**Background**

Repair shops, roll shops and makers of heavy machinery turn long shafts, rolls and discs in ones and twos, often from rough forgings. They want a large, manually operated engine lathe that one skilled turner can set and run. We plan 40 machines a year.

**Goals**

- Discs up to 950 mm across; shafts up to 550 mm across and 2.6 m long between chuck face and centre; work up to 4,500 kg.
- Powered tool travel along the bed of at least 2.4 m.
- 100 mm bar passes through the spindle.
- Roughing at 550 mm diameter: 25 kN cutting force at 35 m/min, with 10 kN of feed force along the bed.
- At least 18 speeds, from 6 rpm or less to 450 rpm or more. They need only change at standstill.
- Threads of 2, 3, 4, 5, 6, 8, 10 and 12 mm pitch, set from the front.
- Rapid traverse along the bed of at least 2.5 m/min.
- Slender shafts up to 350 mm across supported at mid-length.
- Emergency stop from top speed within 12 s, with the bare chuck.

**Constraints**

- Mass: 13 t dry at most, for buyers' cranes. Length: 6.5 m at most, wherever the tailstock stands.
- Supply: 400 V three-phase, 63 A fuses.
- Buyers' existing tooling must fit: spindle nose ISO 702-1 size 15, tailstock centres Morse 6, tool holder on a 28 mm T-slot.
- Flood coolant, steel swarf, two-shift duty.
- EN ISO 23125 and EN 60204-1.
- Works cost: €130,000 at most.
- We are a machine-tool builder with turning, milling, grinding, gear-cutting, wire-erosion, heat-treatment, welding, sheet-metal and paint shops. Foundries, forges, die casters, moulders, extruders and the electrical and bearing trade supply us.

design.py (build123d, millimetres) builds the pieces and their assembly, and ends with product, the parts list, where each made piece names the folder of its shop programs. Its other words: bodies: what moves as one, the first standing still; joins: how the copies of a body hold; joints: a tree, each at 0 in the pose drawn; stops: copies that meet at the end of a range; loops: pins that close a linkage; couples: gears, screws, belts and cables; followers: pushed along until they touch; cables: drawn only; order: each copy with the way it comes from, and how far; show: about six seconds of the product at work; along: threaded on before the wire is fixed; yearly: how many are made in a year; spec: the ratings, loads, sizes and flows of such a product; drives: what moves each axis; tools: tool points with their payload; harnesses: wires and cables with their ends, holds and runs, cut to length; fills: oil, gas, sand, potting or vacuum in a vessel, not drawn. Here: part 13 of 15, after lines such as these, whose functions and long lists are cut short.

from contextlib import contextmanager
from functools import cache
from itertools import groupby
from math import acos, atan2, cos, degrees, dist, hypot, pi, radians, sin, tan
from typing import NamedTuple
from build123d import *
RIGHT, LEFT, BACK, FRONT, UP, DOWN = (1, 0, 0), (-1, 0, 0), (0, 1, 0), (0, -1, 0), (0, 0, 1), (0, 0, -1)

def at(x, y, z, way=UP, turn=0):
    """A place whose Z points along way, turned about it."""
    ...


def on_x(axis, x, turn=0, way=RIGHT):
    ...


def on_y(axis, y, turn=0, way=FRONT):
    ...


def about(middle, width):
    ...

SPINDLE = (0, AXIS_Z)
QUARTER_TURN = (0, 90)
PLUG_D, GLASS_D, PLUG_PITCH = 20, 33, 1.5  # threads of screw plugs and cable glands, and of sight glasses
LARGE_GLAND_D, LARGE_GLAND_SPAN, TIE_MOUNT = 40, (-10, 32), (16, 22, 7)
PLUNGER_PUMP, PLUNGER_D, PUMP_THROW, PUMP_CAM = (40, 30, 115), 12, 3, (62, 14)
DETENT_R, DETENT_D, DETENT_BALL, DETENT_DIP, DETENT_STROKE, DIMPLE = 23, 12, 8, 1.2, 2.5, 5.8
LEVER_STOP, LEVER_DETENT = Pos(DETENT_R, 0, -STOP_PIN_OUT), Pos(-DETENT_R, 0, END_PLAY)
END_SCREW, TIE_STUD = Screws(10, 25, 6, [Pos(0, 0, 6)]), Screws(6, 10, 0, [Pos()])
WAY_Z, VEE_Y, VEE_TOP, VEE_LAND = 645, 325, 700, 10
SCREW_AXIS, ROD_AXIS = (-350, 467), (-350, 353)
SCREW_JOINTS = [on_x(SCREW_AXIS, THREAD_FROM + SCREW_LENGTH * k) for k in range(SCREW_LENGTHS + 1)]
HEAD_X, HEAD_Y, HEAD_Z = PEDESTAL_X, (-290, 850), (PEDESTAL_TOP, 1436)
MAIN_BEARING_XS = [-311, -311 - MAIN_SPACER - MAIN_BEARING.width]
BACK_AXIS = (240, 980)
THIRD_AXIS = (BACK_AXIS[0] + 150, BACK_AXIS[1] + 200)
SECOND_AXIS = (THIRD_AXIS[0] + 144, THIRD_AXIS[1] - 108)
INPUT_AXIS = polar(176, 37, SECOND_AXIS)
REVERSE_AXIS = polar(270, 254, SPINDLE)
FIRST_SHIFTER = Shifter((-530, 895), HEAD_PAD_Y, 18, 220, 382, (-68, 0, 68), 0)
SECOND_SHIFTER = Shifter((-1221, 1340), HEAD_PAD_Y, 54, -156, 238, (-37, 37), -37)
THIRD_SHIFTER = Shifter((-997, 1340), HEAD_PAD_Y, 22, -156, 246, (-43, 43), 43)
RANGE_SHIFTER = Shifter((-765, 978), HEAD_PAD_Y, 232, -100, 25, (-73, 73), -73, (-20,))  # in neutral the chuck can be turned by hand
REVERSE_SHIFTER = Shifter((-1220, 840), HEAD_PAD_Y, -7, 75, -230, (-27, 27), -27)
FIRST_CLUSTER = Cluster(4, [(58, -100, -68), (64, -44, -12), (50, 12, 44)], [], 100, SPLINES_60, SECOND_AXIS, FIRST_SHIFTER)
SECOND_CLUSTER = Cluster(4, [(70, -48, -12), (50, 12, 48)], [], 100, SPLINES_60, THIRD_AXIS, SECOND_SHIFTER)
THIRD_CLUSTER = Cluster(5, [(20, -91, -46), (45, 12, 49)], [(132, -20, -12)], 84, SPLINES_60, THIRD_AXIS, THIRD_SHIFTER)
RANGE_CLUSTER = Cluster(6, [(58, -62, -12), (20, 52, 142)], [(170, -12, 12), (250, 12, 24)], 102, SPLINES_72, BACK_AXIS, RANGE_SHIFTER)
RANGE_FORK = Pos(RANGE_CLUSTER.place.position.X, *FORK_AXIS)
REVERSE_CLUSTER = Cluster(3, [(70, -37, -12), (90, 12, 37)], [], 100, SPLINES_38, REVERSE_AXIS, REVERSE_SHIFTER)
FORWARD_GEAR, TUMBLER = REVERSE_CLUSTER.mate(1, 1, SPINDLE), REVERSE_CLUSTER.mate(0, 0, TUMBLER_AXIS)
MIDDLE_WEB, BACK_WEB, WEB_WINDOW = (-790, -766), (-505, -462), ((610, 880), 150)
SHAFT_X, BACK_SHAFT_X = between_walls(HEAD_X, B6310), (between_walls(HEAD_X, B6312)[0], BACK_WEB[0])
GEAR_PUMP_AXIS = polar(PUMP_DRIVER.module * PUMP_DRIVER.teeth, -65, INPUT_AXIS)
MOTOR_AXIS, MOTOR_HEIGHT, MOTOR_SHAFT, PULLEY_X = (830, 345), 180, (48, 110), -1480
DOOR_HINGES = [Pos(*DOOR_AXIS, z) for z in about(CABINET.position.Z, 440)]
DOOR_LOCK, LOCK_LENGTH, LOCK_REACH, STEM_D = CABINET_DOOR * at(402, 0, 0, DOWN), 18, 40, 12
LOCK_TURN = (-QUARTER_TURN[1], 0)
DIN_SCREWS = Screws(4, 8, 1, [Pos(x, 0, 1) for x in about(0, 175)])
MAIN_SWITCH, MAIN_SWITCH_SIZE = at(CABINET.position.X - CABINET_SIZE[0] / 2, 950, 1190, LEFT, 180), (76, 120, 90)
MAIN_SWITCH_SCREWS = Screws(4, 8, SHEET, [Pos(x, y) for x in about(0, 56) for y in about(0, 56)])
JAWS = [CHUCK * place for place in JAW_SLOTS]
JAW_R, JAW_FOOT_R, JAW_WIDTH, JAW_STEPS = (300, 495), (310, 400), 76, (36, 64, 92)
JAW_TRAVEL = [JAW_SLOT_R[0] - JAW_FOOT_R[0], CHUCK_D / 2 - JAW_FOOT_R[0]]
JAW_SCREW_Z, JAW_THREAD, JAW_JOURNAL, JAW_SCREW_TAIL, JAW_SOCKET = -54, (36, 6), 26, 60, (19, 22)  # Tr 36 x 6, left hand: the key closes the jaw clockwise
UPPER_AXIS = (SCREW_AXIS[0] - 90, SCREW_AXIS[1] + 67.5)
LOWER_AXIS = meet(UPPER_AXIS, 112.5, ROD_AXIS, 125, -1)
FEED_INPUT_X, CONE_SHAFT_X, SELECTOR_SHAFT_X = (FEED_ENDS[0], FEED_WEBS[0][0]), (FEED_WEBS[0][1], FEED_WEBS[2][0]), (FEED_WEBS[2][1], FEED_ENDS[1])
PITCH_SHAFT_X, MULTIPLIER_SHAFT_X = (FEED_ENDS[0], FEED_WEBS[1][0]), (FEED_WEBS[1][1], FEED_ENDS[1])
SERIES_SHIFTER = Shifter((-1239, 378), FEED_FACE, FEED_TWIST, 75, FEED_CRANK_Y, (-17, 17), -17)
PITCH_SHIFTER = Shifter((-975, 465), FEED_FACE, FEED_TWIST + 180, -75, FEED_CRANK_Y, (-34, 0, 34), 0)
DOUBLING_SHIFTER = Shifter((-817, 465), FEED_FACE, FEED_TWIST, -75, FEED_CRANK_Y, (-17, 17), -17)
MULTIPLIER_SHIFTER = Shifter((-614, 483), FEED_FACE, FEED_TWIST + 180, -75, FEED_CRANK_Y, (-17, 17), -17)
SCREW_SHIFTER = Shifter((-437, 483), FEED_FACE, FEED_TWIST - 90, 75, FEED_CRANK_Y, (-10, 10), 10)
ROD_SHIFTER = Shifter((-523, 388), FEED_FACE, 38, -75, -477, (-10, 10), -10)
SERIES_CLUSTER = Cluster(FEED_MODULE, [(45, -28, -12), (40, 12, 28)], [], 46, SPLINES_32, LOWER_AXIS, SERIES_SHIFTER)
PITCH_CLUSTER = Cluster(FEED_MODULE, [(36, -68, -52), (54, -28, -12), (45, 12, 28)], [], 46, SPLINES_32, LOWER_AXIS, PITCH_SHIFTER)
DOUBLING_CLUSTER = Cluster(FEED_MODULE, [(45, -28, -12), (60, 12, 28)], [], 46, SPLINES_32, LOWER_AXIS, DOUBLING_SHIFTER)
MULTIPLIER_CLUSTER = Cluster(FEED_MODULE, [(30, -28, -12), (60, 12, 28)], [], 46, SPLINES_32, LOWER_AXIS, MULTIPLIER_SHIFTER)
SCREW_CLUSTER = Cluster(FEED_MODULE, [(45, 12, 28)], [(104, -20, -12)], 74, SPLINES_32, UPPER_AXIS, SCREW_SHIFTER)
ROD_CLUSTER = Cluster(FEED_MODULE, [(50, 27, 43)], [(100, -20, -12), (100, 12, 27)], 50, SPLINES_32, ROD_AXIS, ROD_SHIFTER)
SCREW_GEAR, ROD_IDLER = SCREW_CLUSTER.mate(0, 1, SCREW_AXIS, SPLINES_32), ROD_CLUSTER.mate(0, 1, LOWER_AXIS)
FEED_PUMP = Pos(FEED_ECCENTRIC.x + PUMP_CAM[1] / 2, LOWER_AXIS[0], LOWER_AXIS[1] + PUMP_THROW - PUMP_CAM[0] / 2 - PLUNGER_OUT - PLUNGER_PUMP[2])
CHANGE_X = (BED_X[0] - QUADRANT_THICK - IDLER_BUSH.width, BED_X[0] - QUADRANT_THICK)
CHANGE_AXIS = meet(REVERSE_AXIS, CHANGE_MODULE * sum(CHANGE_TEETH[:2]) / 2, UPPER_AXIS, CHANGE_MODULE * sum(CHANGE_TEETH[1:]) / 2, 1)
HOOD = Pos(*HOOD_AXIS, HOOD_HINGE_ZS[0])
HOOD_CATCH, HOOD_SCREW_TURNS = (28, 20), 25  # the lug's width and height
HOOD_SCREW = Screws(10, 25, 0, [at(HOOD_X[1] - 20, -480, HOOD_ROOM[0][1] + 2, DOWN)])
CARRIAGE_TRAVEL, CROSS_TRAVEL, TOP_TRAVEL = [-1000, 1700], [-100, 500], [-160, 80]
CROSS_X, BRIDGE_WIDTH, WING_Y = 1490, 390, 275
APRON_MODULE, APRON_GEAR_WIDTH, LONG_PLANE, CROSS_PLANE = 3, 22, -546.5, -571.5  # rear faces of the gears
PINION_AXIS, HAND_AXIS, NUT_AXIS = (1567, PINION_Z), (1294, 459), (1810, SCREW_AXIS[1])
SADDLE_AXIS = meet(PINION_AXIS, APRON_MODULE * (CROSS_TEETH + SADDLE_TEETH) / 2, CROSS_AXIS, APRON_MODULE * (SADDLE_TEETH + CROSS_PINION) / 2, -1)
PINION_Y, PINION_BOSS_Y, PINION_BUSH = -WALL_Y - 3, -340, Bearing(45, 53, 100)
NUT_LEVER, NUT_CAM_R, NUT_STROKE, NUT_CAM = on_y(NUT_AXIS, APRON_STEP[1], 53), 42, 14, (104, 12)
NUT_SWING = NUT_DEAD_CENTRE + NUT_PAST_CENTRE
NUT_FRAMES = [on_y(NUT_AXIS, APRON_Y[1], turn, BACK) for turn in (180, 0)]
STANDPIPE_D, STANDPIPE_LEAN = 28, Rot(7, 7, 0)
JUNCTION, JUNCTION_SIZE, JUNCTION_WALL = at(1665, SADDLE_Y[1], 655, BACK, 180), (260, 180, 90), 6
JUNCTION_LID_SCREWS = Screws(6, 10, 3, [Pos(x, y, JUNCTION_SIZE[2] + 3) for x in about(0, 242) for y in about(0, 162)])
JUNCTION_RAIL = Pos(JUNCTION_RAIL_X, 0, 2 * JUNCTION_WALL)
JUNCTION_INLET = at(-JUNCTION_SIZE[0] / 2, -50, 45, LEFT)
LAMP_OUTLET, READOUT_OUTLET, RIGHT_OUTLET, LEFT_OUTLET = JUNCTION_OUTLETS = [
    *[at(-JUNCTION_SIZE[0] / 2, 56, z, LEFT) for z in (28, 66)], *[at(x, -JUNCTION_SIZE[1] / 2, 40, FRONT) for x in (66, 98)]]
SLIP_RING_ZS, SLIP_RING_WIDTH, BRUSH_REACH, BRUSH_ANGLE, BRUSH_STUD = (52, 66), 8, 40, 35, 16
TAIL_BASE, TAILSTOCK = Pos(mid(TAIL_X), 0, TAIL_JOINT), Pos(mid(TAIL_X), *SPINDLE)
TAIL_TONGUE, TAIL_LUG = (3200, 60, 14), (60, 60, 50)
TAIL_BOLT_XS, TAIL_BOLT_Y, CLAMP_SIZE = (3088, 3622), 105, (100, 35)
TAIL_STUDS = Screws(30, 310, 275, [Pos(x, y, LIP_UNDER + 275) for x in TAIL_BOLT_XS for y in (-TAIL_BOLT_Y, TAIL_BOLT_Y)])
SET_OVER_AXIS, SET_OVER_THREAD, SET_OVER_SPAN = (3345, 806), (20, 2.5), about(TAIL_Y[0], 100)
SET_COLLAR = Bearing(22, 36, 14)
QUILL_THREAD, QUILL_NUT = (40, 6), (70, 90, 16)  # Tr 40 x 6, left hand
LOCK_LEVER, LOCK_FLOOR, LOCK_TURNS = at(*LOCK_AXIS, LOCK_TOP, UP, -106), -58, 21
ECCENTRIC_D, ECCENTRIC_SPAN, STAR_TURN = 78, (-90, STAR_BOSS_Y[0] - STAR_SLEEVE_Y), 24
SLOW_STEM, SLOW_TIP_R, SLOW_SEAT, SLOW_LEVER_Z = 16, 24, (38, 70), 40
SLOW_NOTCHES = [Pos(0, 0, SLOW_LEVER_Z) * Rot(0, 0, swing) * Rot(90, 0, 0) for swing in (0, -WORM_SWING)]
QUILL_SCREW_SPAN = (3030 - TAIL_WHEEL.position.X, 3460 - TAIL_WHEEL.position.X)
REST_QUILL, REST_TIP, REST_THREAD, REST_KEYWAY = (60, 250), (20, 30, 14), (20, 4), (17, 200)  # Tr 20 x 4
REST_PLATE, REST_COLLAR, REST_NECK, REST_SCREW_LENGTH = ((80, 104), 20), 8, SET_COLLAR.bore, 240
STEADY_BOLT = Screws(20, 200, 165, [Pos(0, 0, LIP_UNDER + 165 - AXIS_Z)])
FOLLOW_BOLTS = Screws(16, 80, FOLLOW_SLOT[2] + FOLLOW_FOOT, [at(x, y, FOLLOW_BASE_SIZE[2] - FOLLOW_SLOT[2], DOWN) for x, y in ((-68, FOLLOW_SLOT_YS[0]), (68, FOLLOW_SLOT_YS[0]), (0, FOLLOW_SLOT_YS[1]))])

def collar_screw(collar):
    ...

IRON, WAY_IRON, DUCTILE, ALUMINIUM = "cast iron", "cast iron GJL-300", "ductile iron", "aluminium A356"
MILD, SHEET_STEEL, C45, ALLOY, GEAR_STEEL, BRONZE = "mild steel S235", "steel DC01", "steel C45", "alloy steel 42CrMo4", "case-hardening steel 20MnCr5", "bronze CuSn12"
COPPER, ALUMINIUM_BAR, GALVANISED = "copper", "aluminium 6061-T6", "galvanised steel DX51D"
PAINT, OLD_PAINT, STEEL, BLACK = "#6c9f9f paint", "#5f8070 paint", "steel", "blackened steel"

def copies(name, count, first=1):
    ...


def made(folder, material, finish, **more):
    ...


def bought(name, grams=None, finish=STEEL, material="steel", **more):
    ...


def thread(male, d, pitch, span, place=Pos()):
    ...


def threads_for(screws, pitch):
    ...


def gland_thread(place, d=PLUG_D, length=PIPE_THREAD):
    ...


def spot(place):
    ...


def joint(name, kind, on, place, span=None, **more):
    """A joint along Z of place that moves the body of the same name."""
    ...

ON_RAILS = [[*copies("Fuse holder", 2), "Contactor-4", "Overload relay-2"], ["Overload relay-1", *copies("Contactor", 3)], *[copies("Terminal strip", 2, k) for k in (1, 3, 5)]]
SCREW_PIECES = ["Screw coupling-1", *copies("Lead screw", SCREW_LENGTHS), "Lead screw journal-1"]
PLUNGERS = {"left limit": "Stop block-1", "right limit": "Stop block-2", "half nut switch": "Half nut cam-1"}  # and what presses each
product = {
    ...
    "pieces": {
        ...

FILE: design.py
        "Rest screw": made("rest_screw", C45, BLACK, threads=[thread(True, *REST_THREAD, (-REST_SCREW_LENGTH, -2 * REST_COLLAR))]),
        "Steady plate": made("steady_plate", C45, PAINT),
        "Rest plate": made("rest_plate", C45, PAINT),
        "Swing bolt": bought("swing bolt DIN 444 M20 x 160", 480, BLACK, threads=[thread(True, 20, 2.5, (108, 160))]),
        "Steady cap": made("steady_cap", IRON, PAINT),
        "Steady handle": made("steady_handle", C45, STEEL),
        # Tailstock
        "Clamp plate": made("clamp_plate", MILD, BLACK, threads=[thread(False, STEADY_BOLT.d, 2.5, (-CLAMP_SIZE[1], 0))] + [thread(False, TAIL_STUDS.d, 3.5, (-CLAMP_SIZE[1], 0), Pos(0, y)) for y in (-TAIL_BOLT_Y, TAIL_BOLT_Y)]),
        "Tailstock base": made("tailstock_base", IRON, OLD_PAINT, threads=[thread(False, *SET_OVER_THREAD, about(0, TAIL_LUG[1]), TAIL_BASE.inverse() * on_y(SET_OVER_AXIS, 0))]),
        "Tailstock stud": bought("ROD M30x310"),
        "Tailstock body": made("tailstock_body", IRON, PAINT),
        "Set collar": bought("set collar DIN 705 A 22", 68, BLACK, threads=[thread(False, 6, 1, (-8, -1), collar_screw(SET_COLLAR))]),
        "Tailstock washer": bought("ISO7089 M30"),
        "Tailstock nut": bought("ISO4032 M30"),
        "Set over screw": made("set_over_screw", C45, BLACK, threads=[thread(True, *SET_OVER_THREAD, SET_OVER_SPAN)]),
        "Traverse bracket": made("traverse_bracket", IRON, "#8a7f76 paint"),
        "Traverse pinion": made("traverse_pinion", C45, STEEL),
        "Traverse crank": made("traverse_crank", DUCTILE, "chrome"),
        "Pin 8x50": bought("ISO2338 8x50"),
        "Lower lock plug": made("lower_lock_plug", C45, STEEL, threads=[thread(False, 16, 2, (LOCK_FLOOR, -3))]),
        "Quill": made("quill", ALLOY, STEEL),
        "Quill nut": made("quill_nut", BRONZE, "bronze", threads=[thread(False, *QUILL_THREAD, (-QUILL_NUT[1], QUILL_NUT[2]))]),
        "Quill key screw": bought("ISO4026 M16x35"),
        "Lock stud": bought("ROD M16x200"),
        "Upper lock plug": made("upper_lock_plug", C45, STEEL),
        "Lock lever": made("lock_lever", DUCTILE, OLD_PAINT, threads=[thread(False, 16, 2, (0, 50))]),
        "Quill screw": made("quill_screw", C45, STEEL, threads=[thread(True, *QUILL_THREAD, QUILL_SCREW_SPAN)]),
        "Slow feed wheel": made("slow_feed_wheel", BRONZE, "bronze"),
        "Oiler": bought("press-in ball oiler DIN 3410 F 8", 3, "brass", "brass"),

        "Eccentric bush": made("eccentric_bush", C45, STEEL, threads=[thread(False, SLOW_STEM, 2, (SLOW_TIP_R, ECCENTRIC_D / 2), SLOW_NOTCHES[0])]),
        "Thrust bearing": bought("thrust ball bearing 51207, 35 x 62 x 18", 220),
        "Gear case": made("gear_case", IRON, PAINT),
        "Gear case screw": bought("ISO4762 M12x150"),
        "Slow feed worm": made("slow_feed_worm", C45, STEEL),
        "Worm sleeve": made("worm_sleeve", IRON, "#4a4044 paint"),
        "Slow feed lever": made("slow_feed_lever", C45, STEEL, threads=[thread(True, SLOW_STEM, 2, (0, 18))]),
        "Star hub": made("star_hub", C45, "chrome"),
        "Shear pin": bought("ISO2338 5x50"),
        "Star spoke": made("star_spoke", C45, "chrome"),
        "Tailstock handwheel": made("tailstock_handwheel", IRON, "chrome"),
        # Follow rest, on the floor
        "Follow rest base": made("follow_rest_base", IRON, PAINT),
        "Follow rest bolt": bought("T-slot bolt DIN 787 M16 x 18 x 80, 8.8", 185, BLACK, threads=[thread(True, FOLLOW_BOLTS.d, 2, (-25, -FOLLOW_BOLTS.length))]),
        "Follow rest": made("follow_rest", IRON, PAINT),
        "Follow rest nut": bought("ISO4032 M16"),
        "Short rest quill": made("short_rest_quill", C45, STEEL),
        # Large steady, on the floor
        "Large steady base": made("large_steady_base", MILD, OLD_PAINT),
        "Large steady post": made("large_steady_post", MILD, OLD_PAINT),
        "Large steady shoe": made("large_steady_shoe", MILD, OLD_PAINT),
        "Large steady rafter": made("large_steady_rafter", MILD, OLD_PAINT),
        "Large steady head": made("large_steady_head", MILD, OLD_PAINT),
        "Large steady quill": made("large_steady_quill", C45, STEEL),
        # In the cabinet
        "Standoff": bought("STANDOFF M6x16"),
        "Mounting plate": made("mounting_plate", GALVANISED, "zinc steel"),
        "Wiring duct": bought("slotted wiring duct 40 x 60, 240 long", 90, "grey plastic", "PVC"),
        "DIN rail": bought("top-hat rail EN 60715 35 x 7.5, 200 long", 70, "zinc steel"),
        "Fuse holder": bought("three-pole fuse holder with 10 x 38 fuses, 690 V", 190, "white plastic", "PA6"),
        "Contactor": bought("contactor 400 V 9 A, coil 24 V DC 4 W, 1 NO + 1 NC", 480, "grey plastic", "PA6"),
        "Overload relay": bought("electronic overload relay 400 V, 0.4 to 2 A", 220, "grey plastic", "PA6"),
        "Terminal strip": bought("12 rail terminals 2.5 mm2, 800 V 24 A, with end stops and bridges", 130, "grey plastic", "PA6"),
        "Spindle starter": bought("reversing soft starter 400 V 50 A with line contactors, DC braking, creep, class 30 overload relay and current transformer 60 / 1 A, control 24 V DC", 5400, "grey plastic", "PA6"),
        "Control transformer": bought("control transformer 400 V 400 VA, with 230 V 0.5 A and rectified 24 V 10 A, N and M linked to its earth terminal", 6800, "black paint"),
        "Main switch": bought("lockable three-pole main switch 400 V 63 A", 520, "grey plastic", "PA6", threads=threads_for(MAIN_SWITCH_SCREWS, 0.7)),
        "Main switch handle": bought("lockable three-pole main switch 400 V 63 A", 60, "red plastic", "PA6"),
        "Gland plate": made("gland_plate", MILD, "zinc steel"),
        "Large gland": bought("cable gland M40 x 1.5 for cable or conduit 24", 60, "grey plastic", "PA6", threads=[thread(True, LARGE_GLAND_D, PLUG_PITCH, (0, LARGE_GLAND_SPAN[0]))]),
        "Cabinet door": made("cabinet_door", SHEET_STEEL, "#8a8678 paint"),
        "Door seal": made("door_seal", "foam", "black rubber"),
        "Door lock": bought("quarter-turn cabinet lock M22 x 1.5 for a square key", 45, "chrome", "zinc", threads=[thread(True, 22, 1.5, (0, -LOCK_LENGTH))]),
        "Door lock cam": bought("quarter-turn cabinet lock M22 x 1.5 for a square key", 45, "zinc steel"),
        # Electrics on the carriage
        "Junction box": bought("die-cast junction box 260 x 180 x 93, IP65", 1900, OLD_PAINT, "aluminium",
                               threads=[gland_thread(JUNCTION_INLET, LARGE_GLAND_D, JUNCTION_WALL), *[gland_thread(place, PLUG_D, JUNCTION_WALL) for place in JUNCTION_OUTLETS],
                                        *threads_for(JUNCTION_LID_SCREWS, 1), *threads_for(DIN_SCREWS.on(JUNCTION_RAIL), 0.7)]),
        "Junction lid": bought("lid with seal for junction box 260 x 180", 380, OLD_PAINT, "aluminium"),
        "Switch bracket": made("switch_bracket", MILD, PAINT),
        "Limit switch": bought("plunger limit switch 24 V 3 A, IP67", 160, "grey paint", "zinc"),
        "Limit switch plunger": bought("plunger limit switch 24 V 3 A, IP67", 15),
        "Long scale": bought("glass linear scale 2740, 5 um", 5200, "aluminium", "aluminium"),
        "Brush bracket": made("brush_bracket", MILD, BLACK),
        "Brush holder": bought("twin brush holder 24 V 3 A for clutches in oil, M22 x 1.5", 60, "black plastic", "PA6", threads=[thread(True, 22, 1.5, (0, BRUSH_STUD))]),
        "Hose elbow": bought("elbow M28 x 1.5 with clamping nut for hose or conduit 24", 240, "zinc steel", threads=[gland_thread(Pos(), STANDPIPE_D)]),
        "Tie mount": bought("cable tie mount with M6 stud", 5, "black plastic", "PA6", threads=[thread(True, TIE_STUD.d, 1, (0, -TIE_STUD.length))]),
    },
    "bodies": {
        "frame": ["Bed-1"],
        "reverse lever": ["Short crank-1", "Shift shoe-1", "Short lever shaft-1", "Lever pin-14", "Long lever-4", "Stop pin-5", "Lever pin-5", "Detent-5", "Knob-6"],
        "range lever": ["Range crank-1", "Fork pin-1", "Range lever shaft-1", "Lever pin-15", "Range selector-1", "Stop pin-1", "Lever pin-1", "Detent-1", *copies("Knob", 2)],
        "first speed lever": ["First speed crank-1", "Shift shoe-2", "Speed lever shaft-1", "Lever pin-16", "Long lever-1", "Stop pin-2", "Lever pin-2", "Detent-2", "Knob-3"],
        "reverse cluster": ["Reverse cluster-1"],
        "reverse shaft": ["Bearing 6206 inner ring-1", "Reverse shaft-1", "Bearing 6206 inner ring-2", "Change gear spacer-1", "Key 8x45-1", "Change gear 40-1", "End washer-1",
            "Screw M10x25-25"],
        "tumbler": ["Tumbler gear-1", "Idler bush-1"],
        "range fork": ["Range fork-1"],
        "range cluster": ["Range cluster-1"],
        "back shaft": ["Back gear 80-1", "Back gear 55-1", "Back shaft-1", "Bearing 6312 inner ring-1", "Bearing 6312 inner ring-2", *copies("Set screw M8", 2), *copies("Circlip 72", 2), *copies("Circlip 92", 2),
                       "Bearing 22215 inner ring-1"],
        "first cluster": ["First cluster-1"],
        "second shaft": ["Second gear 40-1", "Second shaft-1", "Bearing 6310 inner ring-1", "Bearing 6310 inner ring-2", "Set screw M8-3", "Bearing 6012 inner ring-1", *copies("Circlip 72", 2, 3), *copies("Circlip 60", 2)],
        "input shaft": ["Input gear 30-1", "Input gear 24-1", "Input gear 38-1", "Input shaft-1", "Bearing 6310 inner ring-3", "Bearing 6310 inner ring-4", *copies("Set screw M8", 3, 4),
            "Key 14x63-1", "Brake hub-1", "Key 14x63-3", "Input pulley-1", "Large end washer-2", "Screw M10x25-10",
                        "Pump driver-1", "Set screw M8-7", "Bearing 6012 inner ring-2", *copies("Circlip 60", 10, 3)],
        "gear pump": ["Gear pump shaft-1", "Key 6x18-1", "Pump gear-1"],
        "second cluster": ["Second cluster-1"],
        "third cluster": ["Third cluster-1"],
        "third shaft": ["Third shaft-1", "Bearing 6310 inner ring-5", "Bearing 6310 inner ring-6", "Bearing 6012 inner ring-3", *copies("Circlip 60", 2, 13)],
        "spindle": ["Bull gear-1", "Fast gear-1", "Forward feed gear-1", "Backward feed gear-1", "Spindle-1", "Main bearing inner ring-1", "Main bearing inner ring-2", "Spindle nut-1", *copies("Set screw M8", 3, 20),
            "Key 45x110-1", "Key 45x110-2", "Key 10x20-1", "Key 10x20-2", "Tail bearing inner ring-1", "Drive button-1", "Chuck body-1", *copies("Jaw thrust block", 4),
            *copies("Screw M10x55", 8, 9), *copies("Chuck bolt", 8), "T nut-1", "Driving dog-1", "Washer M20-1", "Bolt M20x50-1"],
        "second speed lever": ["Long crank-1", "Shift shoe-3", "Speed lever shaft-2", "Lever pin-17", "Long lever-2", "Stop pin-3", "Lever pin-3", "Detent-3", "Knob-4"],
        "third speed lever": ["Long crank-2", "Shift shoe-4", "Speed lever shaft-3", "Lever pin-18", "Long lever-3", "Stop pin-4", "Lever pin-4", "Detent-4", "Knob-5"],
        "range detent": ["Detent ball-1"],
        "first speed detent": ["Detent ball-2"],
        "second speed detent": ["Detent ball-3"],
        "third speed detent": ["Detent ball-4"],
        "reverse detent": ["Detent ball-5"],
        "main motor": ["Main motor shaft-1", "Key 14x63-2", "Motor pulley-1", "Large end washer-1", "Screw M10x25-9"],
        "cabinet door": ["Cabinet door-1", *copies("Hinge socket half", 2), "Door seal-1", "Door lock-1", "Button nut-12", "Standoff-11", "Cover screw-26"],
        "door lock": ["Door lock cam-1"],
        "main switch": ["Main switch handle-1"],
        "jaw 1": ["Chuck jaw-1"],
        "jaw 2": ["Chuck jaw-2"],
        "jaw 3": ["Chuck jaw-3"],
        "jaw 4": ["Chuck jaw-4"],
        "jaw screw 1": ["Jaw screw-1"],
        "jaw screw 2": ["Jaw screw-2"],
        "jaw screw 3": ["Jaw screw-3"],
        "jaw screw 4": ["Jaw screw-4"],
        "lead screw": ["Bearing 6205 inner ring-1", "Feed gear 45-4", "Output shaft-1", "Bearing 6205 inner ring-2", "Set screw M6-1", *SCREW_PIECES,
            *copies("Pin 8x50", len(SCREW_JOINTS), 6), "Shear pin-1", *copies("Lock nut KM10", 2)],
        "feed rod": ["Bearing 6205 inner ring-3", "Output shaft-2", "Bearing 6205 inner ring-4", "Rod coupling-1", "Feed rod-1", "Shear pin-2", "Pin 8x50-3"],
        "rod cluster": ["Rod cluster-1"],
        "cone shaft": ["Pitch gear 54-1", "Pitch gear 36-1", "Feed gear 45-3", "Feed gear 45-1", "Feed gear 30-1", "Cone shaft-1", "Bearing 6205 inner ring-5",
            "Bearing 6205 inner ring-6", *copies("Set screw M6", 5, 2)],
        "feed input": ["Bearing 6205 inner ring-7", "Feed gear 45-2", "Series gear 50-1", "Feed input shaft-1", "Bearing 6205 inner ring-8", *copies("Set screw M6", 2, 7),
            "Change gear spacer-2", "Key 8x45-2", "Change gear 80-1", "End washer-2", "Screw M10x25-26"],
        "selector shaft": ["Bearing 6205 inner ring-9", "Multiplier gear 60-1", "Feed gear 30-2", "Rod driver 40-1", "Selector shaft-1", "Bearing 6205 inner ring-10",
            *copies("Set screw M6", 3, 9)],
        "screw cluster": ["Screw cluster-1"],
        "series cluster": ["Series cluster-1"],
        "pitch cluster": ["Pitch cluster-1"],
        "pitch shaft": ["Pitch shaft-1", "Bearing 6205 inner ring-11", "Bearing 6205 inner ring-12", "Pump eccentric-1", "Set screw M6-13"],
        "feed pump": ["Pump plunger-1"],
        "multiplier shaft": ["Bearing 6205 inner ring-13", "Rod idler hub-1", "Rod idler ring-1", "Multiplier shaft-1", "Bearing 6205 inner ring-14", "Set screw M6-12"],
        "doubling cluster": ["Doubling cluster-1"],
        "multiplier cluster": ["Multiplier cluster-1"],
        "rod idler": ["Rod idler-1", "Rod idler bush-1"],
        "series lever": ["Short lever shaft-2", "Short crank-2", "Shift shoe-5", "Lever pin-19", "Short lever-1", "Stop pin-6", "Lever pin-6", "Detent-6", "Knob-7"],
        "series detent": ["Detent ball-6"],
        "pitch lever": ["Short lever shaft-3", "Short crank-3", "Shift shoe-6", "Lever pin-20", "Pitch dial-1", "Stop pin-7", "Lever pin-7", "Detent-7", "Knob-8"],
        "pitch detent": ["Detent ball-7"],
        "doubling lever": ["Short lever shaft-4", "Short crank-4", "Shift shoe-7", "Lever pin-21", "Short lever-2", "Stop pin-8", "Lever pin-8", "Detent-8", "Knob-9"],
        "doubling detent": ["Detent ball-8"],
        "multiplier lever": ["Short lever shaft-5", "Short crank-5", "Shift shoe-8", "Lever pin-22", "Short lever-3", "Stop pin-9", "Lever pin-9", "Detent-9", "Knob-10"],
        "multiplier detent": ["Detent ball-9"],
        "screw lever": ["Short lever shaft-6", "Short crank-6", "Shift shoe-9", "Lever pin-23", "Short lever-4", "Stop pin-10", "Lever pin-10", "Detent-10", "Knob-11"],
        "screw detent": ["Detent ball-10"],
        "rod lever": ["Rod lever shaft-1", "Short crank-7", "Shift shoe-10", "Lever pin-24", "Short lever-5", "Stop pin-11", "Lever pin-11", "Detent-11", "Knob-12"],
        "rod detent": ["Detent ball-11"],
        "change idler": ["Change gear 127-1", "Idler bush-2"],
        "hood": ["Change gear hood-1", "Knob-13", "Hood magnet-1"],
        "hood screw": ["Screw M10x25-51"],
        "carriage": ["Saddle-1", *copies("Keeper plate", 4), *copies("Screw M16x35", 12), *copies("Way wiper", 4), *copies("Screw M6x20", 8), "Saddle gear axle-1", "Apron-1",
            "Bearing 6206 outer ring-3", "Worm bearing block-1", *copies("Screw M12x35", 2), "Bearing 6206 outer ring-4", "Apron cap-1", *copies("Cap screw", 4, 77),
            "Rapid motor-1", *copies("Screw M6x20", 4, 9), "Bearing 6206 outer ring-5", "Bearing 6206 outer ring-6", "Pinion bush-1", "Bearing 6206 outer ring-7",
            *copies("Apron cap", 3, 2), *copies("Cap screw", 12, 81), *copies("Idler axle", 2), "Handwheel bracket-1", *copies("Cap screw", 3, 93),
            *copies("Half nut guide", 2), *copies("Screw M8x25", 6, 3), *copies("Dowel 12x40", 4, 7), *copies("Screw M16x100", 4), "Way oil pump-1", *copies("Screw M6x20", 3, 13), "Filler cap-2",
            "Drain plug-4", *copies("Set screw M8", 3, 11), "Rapid motor flange-1", *copies("Cap screw", 4, 106), "Rod gear cover-1", "Sight glass-4",
            "Index plate-6", *copies("Rating plate", 2, 2), *copies("Plate screw", 6, 52),
            "Apron hatch-1", *copies("Cover screw", 8, 43), "Carriage lock shoe-1", "Screw M16x100-6", *copies("Slide screw bearing", 2),
            "Cross screw bracket-1", *copies("Screw M8x25", 4, 9), "Scale reader-1", *copies("Scale screw", 2, 3), "Screw guard-1", *copies("Cover screw", 2, 14), "Motor shield-1",
            *copies("Cap screw", 2, 96), "Joystick box-1", *copies("Screw M6x20", 2, 16), "Carriage button box-1", *copies("Push button", 3, 6), *copies("Button nut", 3, 8),
            "Emergency stop button-2", "Button nut-11", *copies("Screw M6x80", 2, 10), "Lever pin-26", "Screw M16x100-5", "Pipe foot-1", *copies("Screw M8x25", 2, 17),
            "Coolant pipe-1", "Coolant nozzle-1", "Post plate-1", "Readout post-1", "Post plate-2", "Readout-1", *copies("Screw M8x25", 4, 19), "Work lamp-1",
            *copies("Screw M8x25", 2, 23), "Outrigger-1", "Hose standpipe-1", "Cable standpipe-1", *copies("Pipe clamp half", 2), "Screw M12x55-19", "Nut M12-5",
            *copies("Screw M12x35", 2, 5), "Junction box-1", *copies("Cap screw", 8, 98), "DIN rail-5", *copies("Plate screw", 2, 50), *copies("Terminal strip", 2, 5), "Large gland-5",
            *copies("Cable gland", 4, 6), "Junction lid-1", *copies("Cover screw", 4, 39), *copies("Switch bracket", 2), *copies("Limit switch", 3), *copies("Scale screw", 8, 5),
            "Scale reader-2", "Brush bracket-1", *copies("Brush holder", 3), *copies("Button nut", 3, 13), *copies("Conduit gland", 2, 4), *copies("Hose elbow", 4), "Tie mount-1"],
        **{name: [f"Limit switch plunger-{k + 1}"] for k, name in enumerate(PLUNGERS)},
        "saddle gear": ["Saddle gear-1", "Idler bush-10"],
        "worm": ["Worm shaft gear-1", "Worm shaft-1", "Key 10x20-3", "Bearing 6206 inner ring-3", "Bearing 6206 inner ring-4", "Clutch rotor-3", "Clutch drum-3", "Rod clutch gear-1"],
        "rapid motor": ["Rapid motor shaft-1", "Key 6x18-2", "Slip hub-1", "Rapid pinion-1"],
        "rod gear": ["Rod gear-1"],
        "worm wheel": ["Worm wheel-1", "Clutch rotor-1", "Clutch drum-1", "Long feed gear-1", "Clutch rotor-2", "Clutch spacer-1", "Wheel shaft-1", *copies("Shim ring", 2),
            "Bearing 6206 inner ring-5", "Bearing 6206 inner ring-6"],
        "cross clutch": ["Clutch drum-2", "Cross feed gear-1"],
        "rack pinion": ["Apron bull gear-1", "Rack pinion-1", "Key 10x20-4", "Pinion spacer-1", "Bearing 6206 inner ring-7"],
        "cross idler": ["Cross idler-1", "Idler bush-3"],
        "inner hand idler": ["Inner hand idler-1", "Idler bush-4"],
        "outer hand idler": ["Outer hand idler-1", "Idler bush-5"],
        "handwheel": ["Handwheel shaft-1", "Carriage dial-1", "Set screw M8-8", "Key 8x45-3", "Carriage handwheel-1", "End washer-3", "Screw M10x25-27"],
        "half nut lever": ["Half nut cam-1", "Short lever-6", "Stop pin-12", "Lever pin-12", "Detent-12", "Knob-14"],
        "upper half nut": ["Half nut-1", "Dowel 12x40-5"],
        "lower half nut": ["Half nut-2", "Dowel 12x40-6"],
        "half nut detent": ["Detent ball-12"],
        "cross slide": ["Cross nut-1", "Cross slide-1", "Oiler-7", "Cross gib-1", *copies("Set screw M8", 3, 14),
            *copies("Screw M8x25", 3, 31), *copies("Screw M12x35", 2, 3), "Slide wiper-1", *copies("Cover screw", 4, 7), "Chip cover-1",
            *copies("Cover screw", 3, 11), "Linear scale-1", *copies("Scale screw", 2), "Scale cover-1", *copies("Plate screw", 3, 25)],
        "cross screw": ["Cross screw-1", *copies("Lock nut KM6", 2), "End washer-4", "Screw M10x25-28", "Cross dial-1", "Set screw M8-9", "Cross crank-1", "Lever pin-13", "Handle-1"],
        "swivel": [*copies("Swivel bolt", 4), *copies("Slide screw bearing", 2, 3), "Swivel-1", *copies("Nut M12", 4), "Top screw bracket-1", *copies("Screw M8x25", 4, 13)],
        "top slide": ["Top nut-1", "Top slide-1", "Oiler-8", "Top gib-1", *copies("Set screw M8", 3, 17), *copies("Screw M8x25", 3, 34), *copies("Screw M10x55", 2, 17)],
        "top screw": ["Top screw-1", *copies("Lock nut KM6", 2, 3), "Top dial-1", "Set screw M8-10", "Top crank-1", "Lever pin-25", "Handle-2"],
        "joystick": ["Joystick-1"],
        "dial bracket": ["Threading dial bracket-1"],
        "threading dial": ["Threading dial-1", "Threading dial gear-1"],
        "coolant valve": ["Coolant valve handle-1"],
        "steady": ["Clamp plate-1", "Steady base-1", "Steady plate-1", *copies("Screw M10x25", 4, 31), "Screw M12x35-11", "Steady plate-2", *copies("Screw M10x25", 4, 35),
            "Screw M12x35-12", "Dowel 16x100-3", "Dowel 16x100-4", "Stud M20x200-6", "Washer M20-4", "Nut M20-11"],
        "steady front quill": ["Rest quill-1", "Rest tip-1"],
        "steady front screw": ["Rest screw-1", "Set collar-1", "Set screw M6-14"],
        "steady rear quill": ["Rest quill-2", "Rest tip-2"],
        "steady rear screw": ["Rest screw-2", "Set collar-2", "Set screw M6-15"],
        "swing bolt": ["Swing bolt-1"],
        "steady cap": ["Steady cap-1", "Steady plate-3", *copies("Screw M10x25", 4, 39), "Screw M12x35-13", "Steady handle-1", "Knob-15"],
        "steady top quill": ["Rest quill-3", "Rest tip-3"],
        "steady top screw": ["Rest screw-3", "Set collar-3", "Set screw M6-16"],
        "swing nut": ["Nut M20-9"],
        "tailstock": [*copies("Clamp plate", 2, 2), "Tailstock base-1", *copies("Tailstock stud", 4), *copies("Tailstock washer", 4), *copies("Tailstock nut", 4), "Traverse bracket-1",
            *copies("Screw M12x35", 4, 7)],
        "set over": ["Tailstock body-1", "Stop pin-13", "Lower lock plug-1", "Quill key screw-1", "Lock stud-1", "Upper lock plug-1", "Thrust bearing-1", "Gear case-1",
            *copies("Gear case screw", 6), "Worm sleeve-1", *copies("Screw M6x80", 3, 12), *copies("Oiler", 3)],
        "set over screw": ["Set collar-4", "Set screw M6-17", "Set over screw-1"],
        "traverse crank": ["Traverse pinion-1", "Traverse crank-1", "Pin 8x50-4", "Handle-3"],
        "quill": ["Quill-1", "Quill nut-1", *copies("Screw M8x25", 4, 25)],
        "quill lock": ["Lock lever-1"],
        "quill screw": ["Quill screw-1", "Key 14x63-4", "Slow feed wheel-1", "Set screw M6-18", "Key 8x45-4", "Tailstock handwheel-1", "End washer-6", "Screw M10x25-30", "Handle-4"],
        "slow feed": ["Eccentric bush-1", *copies("Idler bush", 2, 6)],
        "slow feed lever": ["Slow feed lever-1"],
        "star wheel": ["Slow feed worm-1", "Star hub-1", "Pin 8x50-5", "End washer-5", "Screw M10x25-29", *copies("Star spoke", 4), *copies("Knob", 4, 16)],
        "follow rest": ["Follow rest base-1", *copies("Follow rest bolt", 3), "Follow rest-1", *copies("Follow rest nut", 3), "Rest plate-1", *copies("Screw M10x25", 4, 43), "Screw M12x35-14",
            "Rest plate-2", *copies("Screw M10x25", 4, 47), "Screw M12x35-15", "Short rest quill-1", "Rest tip-6", "Screw M12x35-16"],
        "follow top quill": ["Rest quill-4", "Rest tip-4"],
        "follow top screw": ["Rest screw-4", "Set collar-5", "Set screw M6-19"],
        "follow back quill": ["Rest quill-5", "Rest tip-5"],
        "follow back screw": ["Rest screw-5", "Set collar-6", "Set screw M6-20"],
        "large steady": ["Large steady base-1", *copies("Large steady post", 2), *copies("Large steady shoe", 2), *copies("Large steady rafter", 2), "Large steady head-1",
            *copies("Large steady quill", 3), *copies("Rest tip", 3, 7), *copies("Screw M12x35", 3, 17), "Screw M16x100-7"],
    },
    "joins": [
        *[[pin, crank, "press"] for pin, crank in zip(copies("Lever pin", 11, 14), ["Short crank-1", "Range crank-1", "First speed crank-1", *copies("Long crank", 2), *copies("Short crank", 6, 2)])],
        *[[name, "Bed-1", "rests"] for name in copies("Front strainer", 2)], *[[name, "Bed-1", "rests"] for name in copies("Rear strainer", 3)],
        ["Pump plate-1", "Bed-1", "rests"], *[[name, "Bed-1", "press"] for name in copies("Dowel 16x100", 2)], ["Shift shoe-1", "Short crank-1", "press"],
        ["Fork pin-1", "Range crank-1", "press"], ["Shift shoe-2", "First speed crank-1", "press"], ["Bearing 6206 inner ring-1", "Reverse shaft-1", "press"],
        ["Bearing 6206 outer ring-1", "Headstock-1", "press"], ["Bearing 6206 inner ring-2", "Reverse shaft-1", "press"], ["Bearing 6206 outer ring-2", "Headstock-1", "press"],
        ["Idler bush-1", "Tumbler gear-1", "press"], ["Fork rod-1", "Headstock-1", "press"], ["Bearing 6312 inner ring-1", "Back shaft-1", "press"],
        ["Bearing 6312 outer ring-1", "Headstock-1", "press"], ["Bearing 6312 inner ring-2", "Back shaft-1", "press"], ["Bearing 6312 outer ring-2", "Headstock-1", "press"],
        ["Bearing 22215 inner ring-1", "Back shaft-1", "press"], ["Bearing 22215 outer ring-1", "Headstock-1", "press"],
        ["Bearing 6310 inner ring-1", "Second shaft-1", "press"], ["Bearing 6310 outer ring-1", "Headstock-1", "press"], ["Bearing 6310 inner ring-2", "Second shaft-1", "press"],
        ["Bearing 6310 outer ring-2", "Headstock-1", "press"], ["Bearing 6310 inner ring-3", "Input shaft-1", "press"], ["Bearing 6310 outer ring-3", "Headstock-1", "press"],
        ["Bearing 6310 inner ring-4", "Input shaft-1", "press"], ["Bearing 6310 outer ring-4", "Headstock-1", "press"], ["Bearing 6310 inner ring-5", "Third shaft-1", "press"],
        ["Bearing 6310 outer ring-5", "Headstock-1", "press"], ["Bearing 6310 inner ring-6", "Third shaft-1", "press"], ["Bearing 6310 outer ring-6", "Headstock-1", "press"],
        ["Input seal-1", "Input shaft cap-1", "press"], ["Input seal-2", "Brake flange-1", "press"], ["Brake hub-1", "Input shaft-1", "press"],
        *[[name, "Headstock-1", "press"] for name in copies("Bearing 6012 outer ring", 3)], ["Tail seal-1", "Tail cap-1", "press"], ["Pump gear-1", "Gear pump shaft-1", "press"],
        *[[name, "Back shaft-1", "snap"] for name in (*copies("Circlip 72", 2), *copies("Circlip 92", 2))], *[[name, "Second shaft-1", "snap"] for name in (*copies("Circlip 72", 2, 3), *copies("Circlip 60", 2))],
        *[[name, "Input shaft-1", "snap"] for name in copies("Circlip 60", 10, 3)], *[[name, "Third shaft-1", "snap"] for name in copies("Circlip 60", 2, 13)],
        ["Suction pipe-1", "Pipe union-1", "crimp"], ["Suction pipe-1", "Suction strainer-1", "crimp"], *[["Pressure pipe-1", name, "crimp"] for name in copies("Pipe union", 2, 2)],
        *[[tube, name, "crimp"] for tube, name in zip(("Main bearing tube-1", "Tail bearing tube-1", *copies("Spray tube", 2), "Sight glass tube-1"), copies("Tube union", 5))],
        ["Feed oil riser-1", "Tube union-6", "crimp"], *[[name, "Tube tee-1", "crimp"] for name in ("Feed oil riser-1", "Short drip tube-1", "Long drip tube-1")],
        *[[name, "Bed-1", "press"] for name in copies("Dowel 12x40", 2)],
        ["Bull gear-1", "Spindle-1", "press"], ["Fast gear-1", "Spindle-1", "press"], ["Forward feed gear-1", "Spindle-1", "press"],
        ["Backward feed gear-1", "Spindle-1", "press"], ["Main bearing inner ring-1", "Spindle-1", "press"], ["Main bearing outer ring-1", "Headstock-1", "press"],
        ["Main bearing inner ring-2", "Spindle-1", "press"], ["Main bearing outer ring-2", "Headstock-1", "press"], ["Tail bearing inner ring-1", "Spindle-1", "press"],
        ["Tail bearing outer ring-1", "Headstock-1", "press"], ["Shift shoe-3", "Long crank-1", "press"], ["Shift shoe-4", "Long crank-2", "press"],
        ["Stop pin-1", "Range selector-1", "press"], ["Lever pin-1", "Range selector-1", "press"], ["Stop pin-2", "Long lever-1", "press"],
        ["Lever pin-2", "Long lever-1", "press"], ["Stop pin-3", "Long lever-2", "press"], ["Lever pin-3", "Long lever-2", "press"],
        ["Stop pin-4", "Long lever-3", "press"], ["Lever pin-4", "Long lever-3", "press"], ["Stop pin-5", "Long lever-4", "press"],
        ["Lever pin-5", "Long lever-4", "press"], ["Motor pulley-1", "Main motor shaft-1", "press"], ["Input pulley-1", "Input shaft-1", "press"],
        *[[name, "Cabinet-1", "weld"] for name in (*copies("Cabinet corner", 4), *copies("Hinge pin half", 2))], *[[name, "Cabinet door-1", "weld"] for name in copies("Hinge socket half", 2)],
        ["Drive button-1", "Spindle-1", "press"], ["Bearing 6205 inner ring-1", "Output shaft-1", "press"], ["Bearing 6205 outer ring-1", "Feed box-1", "press"],
        ["Bearing 6205 inner ring-2", "Output shaft-1", "press"], ["Bearing 6205 outer ring-2", "Feed box-1", "press"], ["Bearing 6205 inner ring-3", "Output shaft-2", "press"],
        ["Bearing 6205 outer ring-3", "Feed box-1", "press"], ["Bearing 6205 inner ring-4", "Output shaft-2", "press"], ["Bearing 6205 outer ring-4", "Feed box-1", "press"],
        ["Bearing 6205 inner ring-5", "Cone shaft-1", "press"], ["Bearing 6205 outer ring-5", "Feed box-1", "press"], ["Bearing 6205 inner ring-6", "Cone shaft-1", "press"],
        ["Bearing 6205 outer ring-6", "Feed box-1", "press"], ["Bearing 6205 inner ring-7", "Feed input shaft-1", "press"], ["Bearing 6205 outer ring-7", "Feed box-1", "press"],
        ["Bearing 6205 inner ring-8", "Feed input shaft-1", "press"], ["Bearing 6205 outer ring-8", "Feed box-1", "press"],
        ["Bearing 6205 inner ring-9", "Selector shaft-1", "press"], ["Bearing 6205 outer ring-9", "Feed box-1", "press"],
        ["Bearing 6205 inner ring-10", "Selector shaft-1", "press"], ["Bearing 6205 outer ring-10", "Feed box-1", "press"],
        ["Bearing 6205 inner ring-11", "Pitch shaft-1", "press"], ["Bearing 6205 outer ring-11", "Feed box-1", "press"], ["Bearing 6205 inner ring-12", "Pitch shaft-1", "press"],
        ["Bearing 6205 outer ring-12", "Feed box-1", "press"], ["Bearing 6205 inner ring-13", "Multiplier shaft-1", "press"],
        ["Bearing 6205 outer ring-13", "Feed box-1", "press"], ["Rod idler bush-1", "Rod idler-1", "press"], ["Rod idler ring-1", "Rod idler hub-1", "press"],
        ["Bearing 6205 inner ring-14", "Multiplier shaft-1", "press"], ["Bearing 6205 outer ring-14", "Feed box-1", "press"], ["Output seal-1", "Output shaft cap-1", "press"],
        ["Output seal-2", "Output shaft cap-2", "press"], ["Shift shoe-5", "Short crank-2", "press"], ["Stop pin-6", "Short lever-1", "press"],
        ["Lever pin-6", "Short lever-1", "press"], ["Shift shoe-6", "Short crank-3", "press"], ["Stop pin-7", "Pitch dial-1", "press"],
        ["Lever pin-7", "Pitch dial-1", "press"], ["Shift shoe-7", "Short crank-4", "press"], ["Stop pin-8", "Short lever-2", "press"],
        ["Lever pin-8", "Short lever-2", "press"], ["Shift shoe-8", "Short crank-5", "press"], ["Stop pin-9", "Short lever-3", "press"],
        ["Lever pin-9", "Short lever-3", "press"], ["Shift shoe-9", "Short crank-6", "press"], ["Stop pin-10", "Short lever-4", "press"],
        ["Lever pin-10", "Short lever-4", "press"], ["Shift shoe-10", "Short crank-7", "press"], ["Stop pin-11", "Short lever-5", "press"],
        ["Lever pin-11", "Short lever-5", "press"], ["Change gear seal-1", "Reverse shaft cap-1", "press"], ["Change gear seal-2", "Feed input cap-1", "press"],
        *[[name, "Hood frame-1", "press"] for name in copies("Pin 8x50", 2)], ["Idler bush-2", "Change gear 127-1", "press"],
        ["Idler bush-10", "Saddle gear-1", "press"], ["Saddle gear axle-1", "Saddle-1", "press"], ["Worm shaft gear-1", "Worm shaft-1", "press"],
        ["Bearing 6206 inner ring-3", "Worm shaft-1", "press"], ["Bearing 6206 outer ring-3", "Worm bearing block-1", "press"],
        ["Bearing 6206 inner ring-4", "Worm shaft-1", "press"], ["Bearing 6206 outer ring-4", "Apron-1", "press"], ["Slip hub-1", "Rapid motor shaft-1", "press"], ["Rapid pinion-1", "Slip hub-1", "press"],
        ["Long feed gear-1", "Clutch drum-1", "press"], ["Cross feed gear-1", "Clutch drum-2", "press"], ["Rod clutch gear-1", "Clutch drum-3", "press"],
        ["Bearing 6206 inner ring-5", "Wheel shaft-1", "press"],
        ["Bearing 6206 outer ring-5", "Apron-1", "press"], ["Bearing 6206 inner ring-6", "Wheel shaft-1", "press"], ["Bearing 6206 outer ring-6", "Apron-1", "press"],
        ["Pinion bush-1", "Apron-1", "press"], ["Apron bull gear-1", "Rack pinion-1", "press"], ["Idler bush-3", "Cross idler-1", "press"],
        ["Bearing 6206 inner ring-7", "Rack pinion-1", "press"], ["Bearing 6206 outer ring-7", "Apron-1", "press"], ["Idler bush-4", "Inner hand idler-1", "press"],
        ["Idler bush-5", "Outer hand idler-1", "press"], *[[name, "Apron-1", "press"] for name in copies("Idler axle", 2)],
        *[[name, "Apron-1", "press"] for name in copies("Dowel 12x40", 4, 7)], ["Oiler-7", "Cross slide-1", "press"], ["Oiler-8", "Top slide-1", "press"],
        *[[f"Dowel 12x40-{4 + k}", f"Half nut-{k}", "press"] for k in (1, 2)], ["Stop pin-12", "Short lever-6", "press"], ["Lever pin-12", "Short lever-6", "press"],
        *[[name, socket, "press"] for k, (spigot, socket) in enumerate(zip(SCREW_PIECES, SCREW_PIECES[1:]), 6) for name in (spigot, f"Pin 8x50-{k}")],
        ["Shear pin-1", "Screw coupling-1", "press"], *[[name, "Rod coupling-1", "press"] for name in ("Shear pin-2", "Pin 8x50-3")],
        *[[name, f"{slide} screw bracket-1", "press"] for slide, first in (("Cross", 1), ("Top", 3)) for name in copies("Slide screw bearing", 2, first)],
        *[[name, "End bracket-1", "press"] for name in (*copies("Lead screw thrust bearing", 2), *copies("Oiler", 3, 4))],
        ["Screw bush-1", "End bracket-1", "press"], *[[name, "End bracket-1", "press"] for name in copies("Idler bush", 2, 8)], *[[name, "Bed-1", "press"] for name in copies("Dowel 12x40", 2, 3)],
        ["Lever pin-13", "Cross crank-1", "press"], ["Lever pin-25", "Top crank-1", "press"], ["Lever pin-26", "Saddle-1", "press"],
        ["Threading dial gear-1", "Threading dial-1", "press"], ["Readout post-1", "Post plate-1", "weld"],
        ["Post plate-2", "Readout post-1", "weld"], ["Hose standpipe-1", "Outrigger-1", "weld"], ["Cable standpipe-1", "Outrigger-1", "weld"],
        ["Rest tip-1", "Rest quill-1", "press"], ["Rest tip-2", "Rest quill-2", "press"], ["Dowel 16x100-3", "Steady base-1", "press"],
        ["Dowel 16x100-4", "Steady base-1", "press"], ["Rest tip-3", "Rest quill-3", "press"], ["Steady handle-1", "Steady cap-1", "press"],
        ["Pin 8x50-4", "Traverse crank-1", "press"], ["Stop pin-13", "Tailstock body-1", "press"], *[[name, "Eccentric bush-1", "press"] for name in copies("Idler bush", 2, 6)],
        *[[name, "Tailstock body-1", "press"] for name in copies("Oiler", 2)], ["Oiler-3", "Gear case-1", "press"],
        ["Pin 8x50-5", "Star hub-1", "press"], *[[name, "Star hub-1", "press"] for name in copies("Star spoke", 4)], ["Rest tip-4", "Rest quill-4", "press"],
        ["Rest tip-5", "Rest quill-5", "press"], ["Rest tip-6", "Short rest quill-1", "press"],
        *[[name, "Large steady base-1", "weld"] for name in copies("Large steady post", 2)], *[[name, "Large steady base-1", "weld"] for name in copies("Large steady shoe", 2)],
        ["Large steady rafter-1", "Large steady post-1", "weld"], ["Large steady rafter-2", "Large steady post-2", "weld"],
        ["Large steady head-1", "Large steady rafter-1", "weld"], ["Large steady head-1", "Large steady rafter-2", "weld"], ["Rest tip-7", "Large steady quill-1", "press"],
        ["Rest tip-8", "Large steady quill-2", "press"], ["Rest tip-9", "Large steady quill-3", "press"],
        *[[name, "Cabinet-1", "press"] for name in copies("Standoff", 6)], *[[name, "Mounting plate-1", "press"] for name in copies("Standoff", 4, 7)],
        ["Standoff-11", "Cabinet door-1", "press"], ["Door seal-1", "Cabinet door-1", "glue"],
        *[[name, f"DIN rail-{k + 1}", "snap"] for k, names in enumerate(ON_RAILS) for name in names],
    ],
    "joints": [
        joint("reverse cluster", "slide", "reverse shaft", REVERSE_CLUSTER.place, REVERSE_CLUSTER.shifter.travel),
        joint("reverse shaft", "hinge", "frame", on_x(REVERSE_AXIS, HEAD_X[0])),
        joint("tumbler", "hinge", "frame", TUMBLER.place),
        joint("range fork", "slide", "frame", RANGE_FORK * at(0, 0, 0, RIGHT), RANGE_SHIFTER.travel),
        joint("range cluster", "slide", "back shaft", RANGE_CLUSTER.place, RANGE_CLUSTER.shifter.travel),
        joint("back shaft", "hinge", "frame", on_x(BACK_AXIS, BACK_SHAFT_X[0])),
        joint("first cluster", "slide", "second shaft", FIRST_CLUSTER.place, FIRST_CLUSTER.shifter.travel),
        joint("second shaft", "hinge", "frame", on_x(SECOND_AXIS, SHAFT_X[0])),
        joint("input shaft", "hinge", "frame", on_x(INPUT_AXIS, SHAFT_X[0])),
        joint("gear pump", "hinge", "frame", on_x(GEAR_PUMP_AXIS, MIDDLE_WEB[0])),
        joint("feed pump", "slide", "frame", FEED_PUMP * Pos(0, 0, PLUNGER_PUMP[2]), (-2 * PUMP_THROW - 1, 0)),
        joint("second cluster", "slide", "third shaft", SECOND_CLUSTER.place, SECOND_CLUSTER.shifter.travel),
        joint("third cluster", "slide", "third shaft", THIRD_CLUSTER.place, THIRD_CLUSTER.shifter.travel),
        joint("third shaft", "hinge", "frame", on_x(THIRD_AXIS, SHAFT_X[0])),
        joint("spindle", "hinge", "frame", on_x(SPINDLE, MAIN_BEARING_XS[0])),
        joint("range lever", "hinge", "frame", RANGE_SHIFTER.place, RANGE_SHIFTER.notches, holds_by=["Detent ball-1", "Headstock-1"]),
        joint("range detent", "slide", "range lever", RANGE_SHIFTER.place * LEVER_DETENT, (0, DETENT_STROKE)),
        joint("first speed lever", "hinge", "frame", FIRST_SHIFTER.place, FIRST_SHIFTER.notches, holds_by=["Detent ball-2", "Headstock-1"]),
        joint("first speed detent", "slide", "first speed lever", FIRST_SHIFTER.place * LEVER_DETENT, (0, DETENT_STROKE)),
        joint("second speed lever", "hinge", "frame", SECOND_SHIFTER.place, SECOND_SHIFTER.notches, holds_by=["Detent ball-3", "Headstock-1"]),
        joint("second speed detent", "slide", "second speed lever", SECOND_SHIFTER.place * LEVER_DETENT, (0, DETENT_STROKE)),
        joint("third speed lever", "hinge", "frame", THIRD_SHIFTER.place, THIRD_SHIFTER.notches, holds_by=["Detent ball-4", "Headstock-1"]),
        joint("third speed detent", "slide", "third speed lever", THIRD_SHIFTER.place * LEVER_DETENT, (0, DETENT_STROKE)),
        joint("reverse lever", "hinge", "frame", REVERSE_SHIFTER.place, REVERSE_SHIFTER.notches, holds_by=["Detent ball-5", "Headstock-1"]),
        joint("reverse detent", "slide", "reverse lever", REVERSE_SHIFTER.place * LEVER_DETENT, (0, DETENT_STROKE)),
        joint("main motor", "hinge", "frame", on_x(MOTOR_AXIS, PULLEY_X)),
        joint("cabinet door", "hinge", "frame", DOOR_HINGES[0], (0, 187), after={"door lock": 0}, holds_by="hand", lifts_off=True),
        joint("door lock", "hinge", "cabinet door", DOOR_LOCK, LOCK_TURN, holds_by=["Door lock cam-1", "Door lock-1"]),
        joint("main switch", "hinge", "frame", MAIN_SWITCH, QUARTER_TURN, holds_by=["Main switch handle-1", "Main switch-1"]),
        joint("jaw 1", "slide", "spindle", JAWS[0] * at(JAW_FOOT_R[0], 0, JAW_SCREW_Z, RIGHT), JAW_TRAVEL, comes_out=True),
        joint("jaw screw 1", "hinge", "spindle", JAWS[0] * at(JAW_FOOT_R[0], 0, JAW_SCREW_Z, RIGHT), [360 * end / JAW_THREAD[1] for end in JAW_TRAVEL]),
        joint("jaw 2", "slide", "spindle", JAWS[1] * at(JAW_FOOT_R[0], 0, JAW_SCREW_Z, RIGHT), JAW_TRAVEL, comes_out=True),
        joint("jaw screw 2", "hinge", "spindle", JAWS[1] * at(JAW_FOOT_R[0], 0, JAW_SCREW_Z, RIGHT), [360 * end / JAW_THREAD[1] for end in JAW_TRAVEL]),
        joint("jaw 3", "slide", "spindle", JAWS[2] * at(JAW_FOOT_R[0], 0, JAW_SCREW_Z, RIGHT), JAW_TRAVEL, comes_out=True),
        joint("jaw screw 3", "hinge", "spindle", JAWS[2] * at(JAW_FOOT_R[0], 0, JAW_SCREW_Z, RIGHT), [360 * end / JAW_THREAD[1] for end in JAW_TRAVEL]),
        joint("jaw 4", "slide", "spindle", JAWS[3] * at(JAW_FOOT_R[0], 0, JAW_SCREW_Z, RIGHT), JAW_TRAVEL, comes_out=True, after={"spindle": 180}),

        joint("jaw screw 4", "hinge", "spindle", JAWS[3] * at(JAW_FOOT_R[0], 0, JAW_SCREW_Z, RIGHT), [360 * end / JAW_THREAD[1] for end in JAW_TRAVEL], after={"spindle": 180}),
        joint("lead screw", "hinge", "frame", on_x(SCREW_AXIS, SELECTOR_SHAFT_X[0])),
        joint("rod cluster", "slide", "feed rod", ROD_CLUSTER.place, ROD_CLUSTER.shifter.travel),
        joint("feed rod", "hinge", "frame", on_x(ROD_AXIS, SELECTOR_SHAFT_X[0])),
        joint("cone shaft", "hinge", "frame", on_x(UPPER_AXIS, CONE_SHAFT_X[0])),
        joint("feed input", "hinge", "frame", on_x(UPPER_AXIS, FEED_INPUT_X[0])),
        joint("screw cluster", "slide", "selector shaft", SCREW_CLUSTER.place, SCREW_CLUSTER.shifter.travel),
        joint("selector shaft", "hinge", "frame", on_x(UPPER_AXIS, SELECTOR_SHAFT_X[0])),
        joint("series cluster", "slide", "pitch shaft", SERIES_CLUSTER.place, SERIES_CLUSTER.shifter.travel),
        joint("pitch cluster", "slide", "pitch shaft", PITCH_CLUSTER.place, PITCH_CLUSTER.shifter.travel),
        joint("pitch shaft", "hinge", "frame", on_x(LOWER_AXIS, PITCH_SHAFT_X[0])),
        joint("doubling cluster", "slide", "multiplier shaft", DOUBLING_CLUSTER.place, DOUBLING_CLUSTER.shifter.travel),
        joint("multiplier cluster", "slide", "multiplier shaft", MULTIPLIER_CLUSTER.place, MULTIPLIER_CLUSTER.shifter.travel),
        joint("multiplier shaft", "hinge", "frame", on_x(LOWER_AXIS, MULTIPLIER_SHAFT_X[0])),
        joint("rod idler", "hinge", "frame", ROD_IDLER.place),
        joint("series lever", "hinge", "frame", SERIES_SHIFTER.place, SERIES_SHIFTER.notches, holds_by=["Detent ball-6", "Feed box cover-1"]),
        joint("series detent", "slide", "series lever", SERIES_SHIFTER.place * LEVER_DETENT, (0, DETENT_STROKE)),
        joint("pitch lever", "hinge", "frame", PITCH_SHIFTER.place, PITCH_SHIFTER.notches, holds_by=["Detent ball-7", "Feed box cover-1"]),
        joint("pitch detent", "slide", "pitch lever", PITCH_SHIFTER.place * LEVER_DETENT, (0, DETENT_STROKE)),
        joint("doubling lever", "hinge", "frame", DOUBLING_SHIFTER.place, DOUBLING_SHIFTER.notches, holds_by=["Detent ball-8", "Feed box cover-1"]),
        joint("doubling detent", "slide", "doubling lever", DOUBLING_SHIFTER.place * LEVER_DETENT, (0, DETENT_STROKE)),
        joint("multiplier lever", "hinge", "frame", MULTIPLIER_SHIFTER.place, MULTIPLIER_SHIFTER.notches, holds_by=["Detent ball-9", "Feed box cover-1"]),
        joint("multiplier detent", "slide", "multiplier lever", MULTIPLIER_SHIFTER.place * LEVER_DETENT, (0, DETENT_STROKE)),
        joint("screw lever", "hinge", "frame", SCREW_SHIFTER.place, SCREW_SHIFTER.notches, holds_by=["Detent ball-10", "Feed box cover-1"]),
        joint("screw detent", "slide", "screw lever", SCREW_SHIFTER.place * LEVER_DETENT, (0, DETENT_STROKE)),
        joint("rod lever", "hinge", "frame", ROD_SHIFTER.place, ROD_SHIFTER.notches, holds_by=["Detent ball-11", "Feed box cover-1"]),
        joint("rod detent", "slide", "rod lever", ROD_SHIFTER.place * LEVER_DETENT, (0, DETENT_STROKE)),
        joint("change idler", "hinge", "frame", on_x(CHANGE_AXIS, CHANGE_X[0])),
        joint("hood", "hinge", "frame", at(*spot(HOOD), DOWN), (0, 96), after={"hood screw": 360 * HOOD_SCREW_TURNS}, holds_by="hand"),
        joint("hood screw", "screw", "frame", HOOD_SCREW.places[0], (0, 360 * HOOD_SCREW_TURNS), pitch=1.5, comes_out=True),
        joint("carriage", "slide", "frame", at(CROSS_X, -VEE_Y, VEE_TOP, RIGHT), CARRIAGE_TRAVEL),
        joint("saddle gear", "hinge", "carriage", on_y(SADDLE_AXIS, CROSS_PLANE)),
        joint("half nut lever", "hinge", "carriage", NUT_LEVER, (0, NUT_SWING), holds_by=["Detent ball-12", "Apron-1"]),
        joint("half nut detent", "slide", "half nut lever", NUT_LEVER * LEVER_DETENT, (0, DETENT_STROKE)),
        joint("upper half nut", "slide", "carriage", NUT_FRAMES[0] * at(0, NUT_CAM_R, 7, FRONT), (0, NUT_STROKE)),
        joint("lower half nut", "slide", "carriage", NUT_FRAMES[1] * at(0, NUT_CAM_R, 7, FRONT), (0, NUT_STROKE)),
        joint("rack pinion", "hinge", "carriage", on_y(PINION_AXIS, PINION_BOSS_Y)),
